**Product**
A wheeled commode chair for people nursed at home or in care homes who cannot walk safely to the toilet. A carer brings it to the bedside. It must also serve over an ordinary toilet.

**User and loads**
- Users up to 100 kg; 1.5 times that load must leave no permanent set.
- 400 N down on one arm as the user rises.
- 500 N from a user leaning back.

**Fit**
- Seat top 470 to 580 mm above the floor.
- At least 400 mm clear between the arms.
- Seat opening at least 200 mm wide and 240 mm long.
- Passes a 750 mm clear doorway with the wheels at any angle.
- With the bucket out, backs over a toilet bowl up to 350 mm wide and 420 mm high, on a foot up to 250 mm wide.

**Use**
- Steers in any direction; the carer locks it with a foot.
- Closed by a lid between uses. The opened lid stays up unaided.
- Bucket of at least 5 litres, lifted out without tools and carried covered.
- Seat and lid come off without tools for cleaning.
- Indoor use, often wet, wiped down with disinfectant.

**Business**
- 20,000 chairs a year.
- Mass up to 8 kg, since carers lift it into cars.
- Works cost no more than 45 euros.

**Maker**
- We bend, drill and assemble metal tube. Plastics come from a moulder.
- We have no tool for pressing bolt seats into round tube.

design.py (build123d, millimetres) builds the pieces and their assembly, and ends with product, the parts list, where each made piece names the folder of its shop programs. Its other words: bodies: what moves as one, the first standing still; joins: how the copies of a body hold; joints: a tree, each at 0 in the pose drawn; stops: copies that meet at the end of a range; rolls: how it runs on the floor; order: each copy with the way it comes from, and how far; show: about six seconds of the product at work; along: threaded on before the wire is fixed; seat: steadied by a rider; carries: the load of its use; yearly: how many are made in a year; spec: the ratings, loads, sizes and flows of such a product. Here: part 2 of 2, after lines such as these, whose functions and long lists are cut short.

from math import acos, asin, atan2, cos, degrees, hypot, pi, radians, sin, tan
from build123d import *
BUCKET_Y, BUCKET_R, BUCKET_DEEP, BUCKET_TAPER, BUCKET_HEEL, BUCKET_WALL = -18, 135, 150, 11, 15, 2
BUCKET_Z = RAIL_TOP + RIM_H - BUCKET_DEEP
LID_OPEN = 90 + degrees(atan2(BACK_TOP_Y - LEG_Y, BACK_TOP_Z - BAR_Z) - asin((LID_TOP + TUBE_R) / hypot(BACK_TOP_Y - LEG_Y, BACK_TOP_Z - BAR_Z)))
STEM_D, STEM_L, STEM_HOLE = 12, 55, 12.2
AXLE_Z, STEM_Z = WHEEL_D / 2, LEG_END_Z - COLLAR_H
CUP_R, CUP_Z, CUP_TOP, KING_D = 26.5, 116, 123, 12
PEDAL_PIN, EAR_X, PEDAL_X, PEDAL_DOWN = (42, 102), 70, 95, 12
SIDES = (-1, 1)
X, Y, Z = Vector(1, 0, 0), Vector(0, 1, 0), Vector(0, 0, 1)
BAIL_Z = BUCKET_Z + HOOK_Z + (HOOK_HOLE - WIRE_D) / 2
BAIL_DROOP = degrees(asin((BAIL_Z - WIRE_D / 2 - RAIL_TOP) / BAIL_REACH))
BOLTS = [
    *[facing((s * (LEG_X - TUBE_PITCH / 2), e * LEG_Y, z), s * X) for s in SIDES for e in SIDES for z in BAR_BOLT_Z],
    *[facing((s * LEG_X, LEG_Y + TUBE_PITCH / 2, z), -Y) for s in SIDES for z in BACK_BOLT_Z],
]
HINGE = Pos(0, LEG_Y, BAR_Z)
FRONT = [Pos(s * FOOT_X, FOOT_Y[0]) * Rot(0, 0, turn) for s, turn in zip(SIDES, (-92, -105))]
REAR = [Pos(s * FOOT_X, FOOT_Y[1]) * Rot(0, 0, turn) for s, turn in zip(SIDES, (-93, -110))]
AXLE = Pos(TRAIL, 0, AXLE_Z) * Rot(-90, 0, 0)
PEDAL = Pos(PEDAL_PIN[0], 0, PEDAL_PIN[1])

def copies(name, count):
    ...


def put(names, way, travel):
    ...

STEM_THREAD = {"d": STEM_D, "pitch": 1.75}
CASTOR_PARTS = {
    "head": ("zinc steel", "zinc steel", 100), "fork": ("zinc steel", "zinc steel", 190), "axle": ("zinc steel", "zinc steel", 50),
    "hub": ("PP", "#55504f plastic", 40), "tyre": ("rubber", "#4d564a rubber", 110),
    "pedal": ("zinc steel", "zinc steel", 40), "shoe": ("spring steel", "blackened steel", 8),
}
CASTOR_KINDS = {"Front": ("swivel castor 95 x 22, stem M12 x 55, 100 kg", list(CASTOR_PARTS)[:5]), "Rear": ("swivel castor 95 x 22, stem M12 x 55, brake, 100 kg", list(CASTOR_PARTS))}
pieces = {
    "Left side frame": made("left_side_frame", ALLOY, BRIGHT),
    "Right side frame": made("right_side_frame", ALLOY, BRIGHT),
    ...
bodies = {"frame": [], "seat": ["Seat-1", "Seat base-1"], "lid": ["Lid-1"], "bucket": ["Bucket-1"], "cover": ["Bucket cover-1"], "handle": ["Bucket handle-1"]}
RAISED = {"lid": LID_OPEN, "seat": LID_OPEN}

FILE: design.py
joints = [
    {"name": "lid", "type": "hinge", "on": "frame", "moves": "lid", "at": list(HINGE.position), "axis": list(-X), "range": [0, LID_OPEN], "holds_by": "hand"},
    # Lifted first, the seat takes the lid up with it
    {"name": "seat", "type": "hinge", "on": "frame", "moves": "seat", "at": list(HINGE.position), "axis": list(-X), "range": [0, LID_OPEN], "holds_by": "hand", "after": {"lid": LID_OPEN}},
    # The bucket has no guide: it hangs on both rails by its weight, and is lifted out
    {"name": "bucket", "type": "slide", "on": "frame", "moves": "bucket", "at": [0, BUCKET_Y, BUCKET_Z], "axis": list(Z), "range": [0, 200], "comes_out": True, "holds_by": "hand", "after": RAISED},
    {"name": "cover", "type": "slide", "on": "bucket", "moves": "cover", "at": [0, BUCKET_Y, BUCKET_Z + BUCKET_DEEP], "axis": list(Z), "range": [0, 80], "comes_out": True, "holds_by": "hand", "after": RAISED},
    {"name": "handle", "type": "hinge", "on": "bucket", "moves": "handle", "at": [0, BUCKET_Y, BAIL_Z], "axis": list(X), "range": [0, 180 + 2 * BAIL_DROOP], "slack": True, "after": RAISED},
]

stops = [
    {"joint": "lid", "at": 0, "between": ["Lid-1", "Seat-1"]},
    {"joint": "lid", "at": LID_OPEN, "between": ["Lid-1", "Back bar-1"]},
    {"joint": "seat", "at": 0, "between": ["Seat base-1", "Front bar-1"]},
    {"joint": "seat", "at": LID_OPEN, "between": ["Seat-1", "Lid-1"]},
    {"joint": "bucket", "at": 0, "between": ["Bucket-1", "Bucket rail-1"]},
    {"joint": "cover", "at": 0, "between": ["Bucket cover-1", "Bucket-1"]},
]
castors, wheels = [], []
for (kind, (unit, parts)), places in zip(CASTOR_KINDS.items(), (FRONT, REAR)):
    for part in parts:
        pieces[f"{kind} castor {part}"] = dict(zip(("bought", "material", "finish", "grams"), (unit, *CASTOR_PARTS[part])))
    pieces[f"{kind} castor head"]["threads"] = [{"male": True, **STEM_THREAD, "from": [0, 0, STEM_Z], "to": [0, 0, STEM_Z + STEM_L]}]
    for n, (hand, at) in enumerate(zip(("left", "right"), places), 1):
        name, copy = f"{kind.lower()} {hand}", {part: f"{kind} castor {part}-{n}" for part in parts}
        across = list(Plane(at).y_dir)
        bodies |= {f"{name} fork": [copy["fork"], copy["axle"]], f"{name} wheel": [copy["hub"], copy["tyre"]]}
        joints += [
            {"name": f"{name} swivel", "type": "hinge", "on": "frame", "moves": f"{name} fork", "at": list((at * Pos(0, 0, CUP_Z)).position), "axis": list(Z)},
            {"name": f"{name} wheel", "type": "hinge", "on": f"{name} fork", "moves": f"{name} wheel", "at": list((at * AXLE).position), "axis": across},
        ]
        if "pedal" in parts:
            bodies[f"{hand} pedal"] = [copy["pedal"], copy["shoe"]]
            joints.append({"name": f"{hand} brake", "type": "hinge", "on": f"{name} fork", "moves": f"{hand} pedal", "at": list((at * PEDAL).position), "axis": across,
                           "range": [0, PEDAL_DOWN], "holds_by": [copy["pedal"], copy["fork"]]})
            stops.append({"joint": f"{hand} brake", "at": PEDAL_DOWN, "between": [copy["shoe"], copy["tyre"]]})
        k = len(wheels) + 1
        steps = [{"put": list(copy.values())}, put([f"Leg insert-{k}"], Z, 70), put([f"Expander sleeve-{k}", f"Expander nut-{k}"], Z, 60)]
        castors += [{"group": f"{name} castor", "steps": steps}, put([f"@{name} castor"], -Z, 70)]
        wheels.append([f"{name} wheel", copy["tyre"]])

SIDE_FRAMES = ["Left side frame-1", "Right side frame-1"]
PLUGGED = ["Front bar-1"] * 2 + ["Rear bar-1"] * 2 + ["Back bar-1"] * 2
bolts, spacers, nuts = (copies(name, len(BOLTS)) for name in ("Frame bolt", "Spacer", "Frame nut"))
washers = copies("Frame washer", 2 * len(BOLTS))  # under the heads, then under the nuts


def side_steps(n):
    """Side frame n with its brace and arm cap, and the bolts that hold its spacers in place."""
    ends, own, out = (2 * n - 1, 2 * n), slice(4 * n - 4, 4 * n), SIDES[n - 1] * X
    return {"group": f"side {n}", "steps": [
        {"put": [SIDE_FRAMES[n - 1]]},
        put([f"Side brace-{n}"], X, 40),
        *[step for k, e in zip(ends, SIDES) for step in (put([f"Rivet washer-{k}"], -e * Y, 20), put([f"Brace rivet-{k}"], e * Y, 40))],
        put([f"Arm cap-{n}"], Z, 80),
        put([f"Arm screw-{k}" for k in ends], -Z, 50),
        put(washers[own], out, 20), put(bolts[own], out, 70), put(spacers[own], -out, 50),
    ]}


order = [
    side_steps(1), side_steps(2), {"put": ["@side 1"]},
    put(["Front bar-1", "Rear bar-1"], X, 50), put(washers[12:16], X, 20), put(nuts[:4], X, 20),
    put(["@side 2"], X, 50), put(washers[16:20], -X, 20), put(nuts[4:8], -X, 20),
    put(washers[8:12], -Y, 20), put(bolts[8:], -Y, 70), put(spacers[8:], Y, 50), put(["Back bar-1"], Y, 50), put(washers[20:], Y, 20), put(nuts[8:], Y, 20),
    put(copies("Tube plug", 6), -Z, 20),
    put(copies("Rail screw", 4), Z, 45), put(copies("Bucket rail", 2), -Z, 30), put(copies("Rail nut", 4), -Z, 20),
    *castors,
    {"group": "bucket", "steps": [{"put": ["Bucket-1"]}, put(["Bucket handle-1"], -Z, 20), put(["Bucket cover-1"], Z, 30)]}, put(["@bucket"], Z, 200),
    {"group": "seat", "steps": [{"put": ["Seat base-1"]}, put(["Seat-1"], Z, 30)]}, put(["@seat"], Z, 60),
    {**put(["Lid-1"], Z, 60), "turn": {"at": list(HINGE.position), "axis": list(-X), "angle": 90}},
]

product = {
    "name": "Mobile commode chair",
    "yearly": 20000,
    "pieces": pieces,
    "bodies": bodies,
    "joins": [
        *[[plug, tube, "press"] for plug, tube in zip(copies("Tube plug", 6), PLUGGED)],  # the plugs come with oversize fins, drawn as fitted
        *[[f"Expander sleeve-{k + 1}", SIDE_FRAMES[k % 2], "press"] for k in range(4)],  # slid in slack, then swollen by the stem
        *[[f"Brace rivet-{k}", f"Rivet washer-{k}", "stake"] for k in range(1, 5)],
        ["Seat-1", "Seat base-1", "weld"],
        ["Seat base-1", "Rear bar-1", "snap"],
        ["Bucket handle-1", "Bucket-1", "snap"],
        ["Lid-1", "Rear bar-1", "snap"],
    ],
    "joints": joints,
    "stops": stops,
    "rolls": {"along": list(Y), "wheels": wheels},
    "order": order,
    "carries": [{"on": ["Seat-1"], "newtons": 1000}],
    "spec": {"use": "indoor, wet", "grams": 6900, "loads": [{"on": "Arm cap-2", "newtons": 400, "way": list(-Z)}, {"on": "Bucket-1", "newtons": 60, "way": list(-Z)}]},
    "show": [
        {"move": {"roll": 250}, "seconds": 1.2},
        {"move": {"front left swivel": 60, "front right swivel": 60}, "seconds": 0.5},
        {"move": {"left brake": PEDAL_DOWN, "right brake": PEDAL_DOWN}, "seconds": 0.5},
        {"move": {"lid": LID_OPEN}, "seconds": 1.2},
        {"move": {"seat": LID_OPEN}, "seconds": 1},
        {"move": {"cover": 80}, "seconds": 0.6},
        {"move": {"cover": 0}, "seconds": 0.6},
        {"move": {"handle": 90}, "seconds": 0.6},
        {"move": {"bucket": 200}, "seconds": 1},
    ],
}
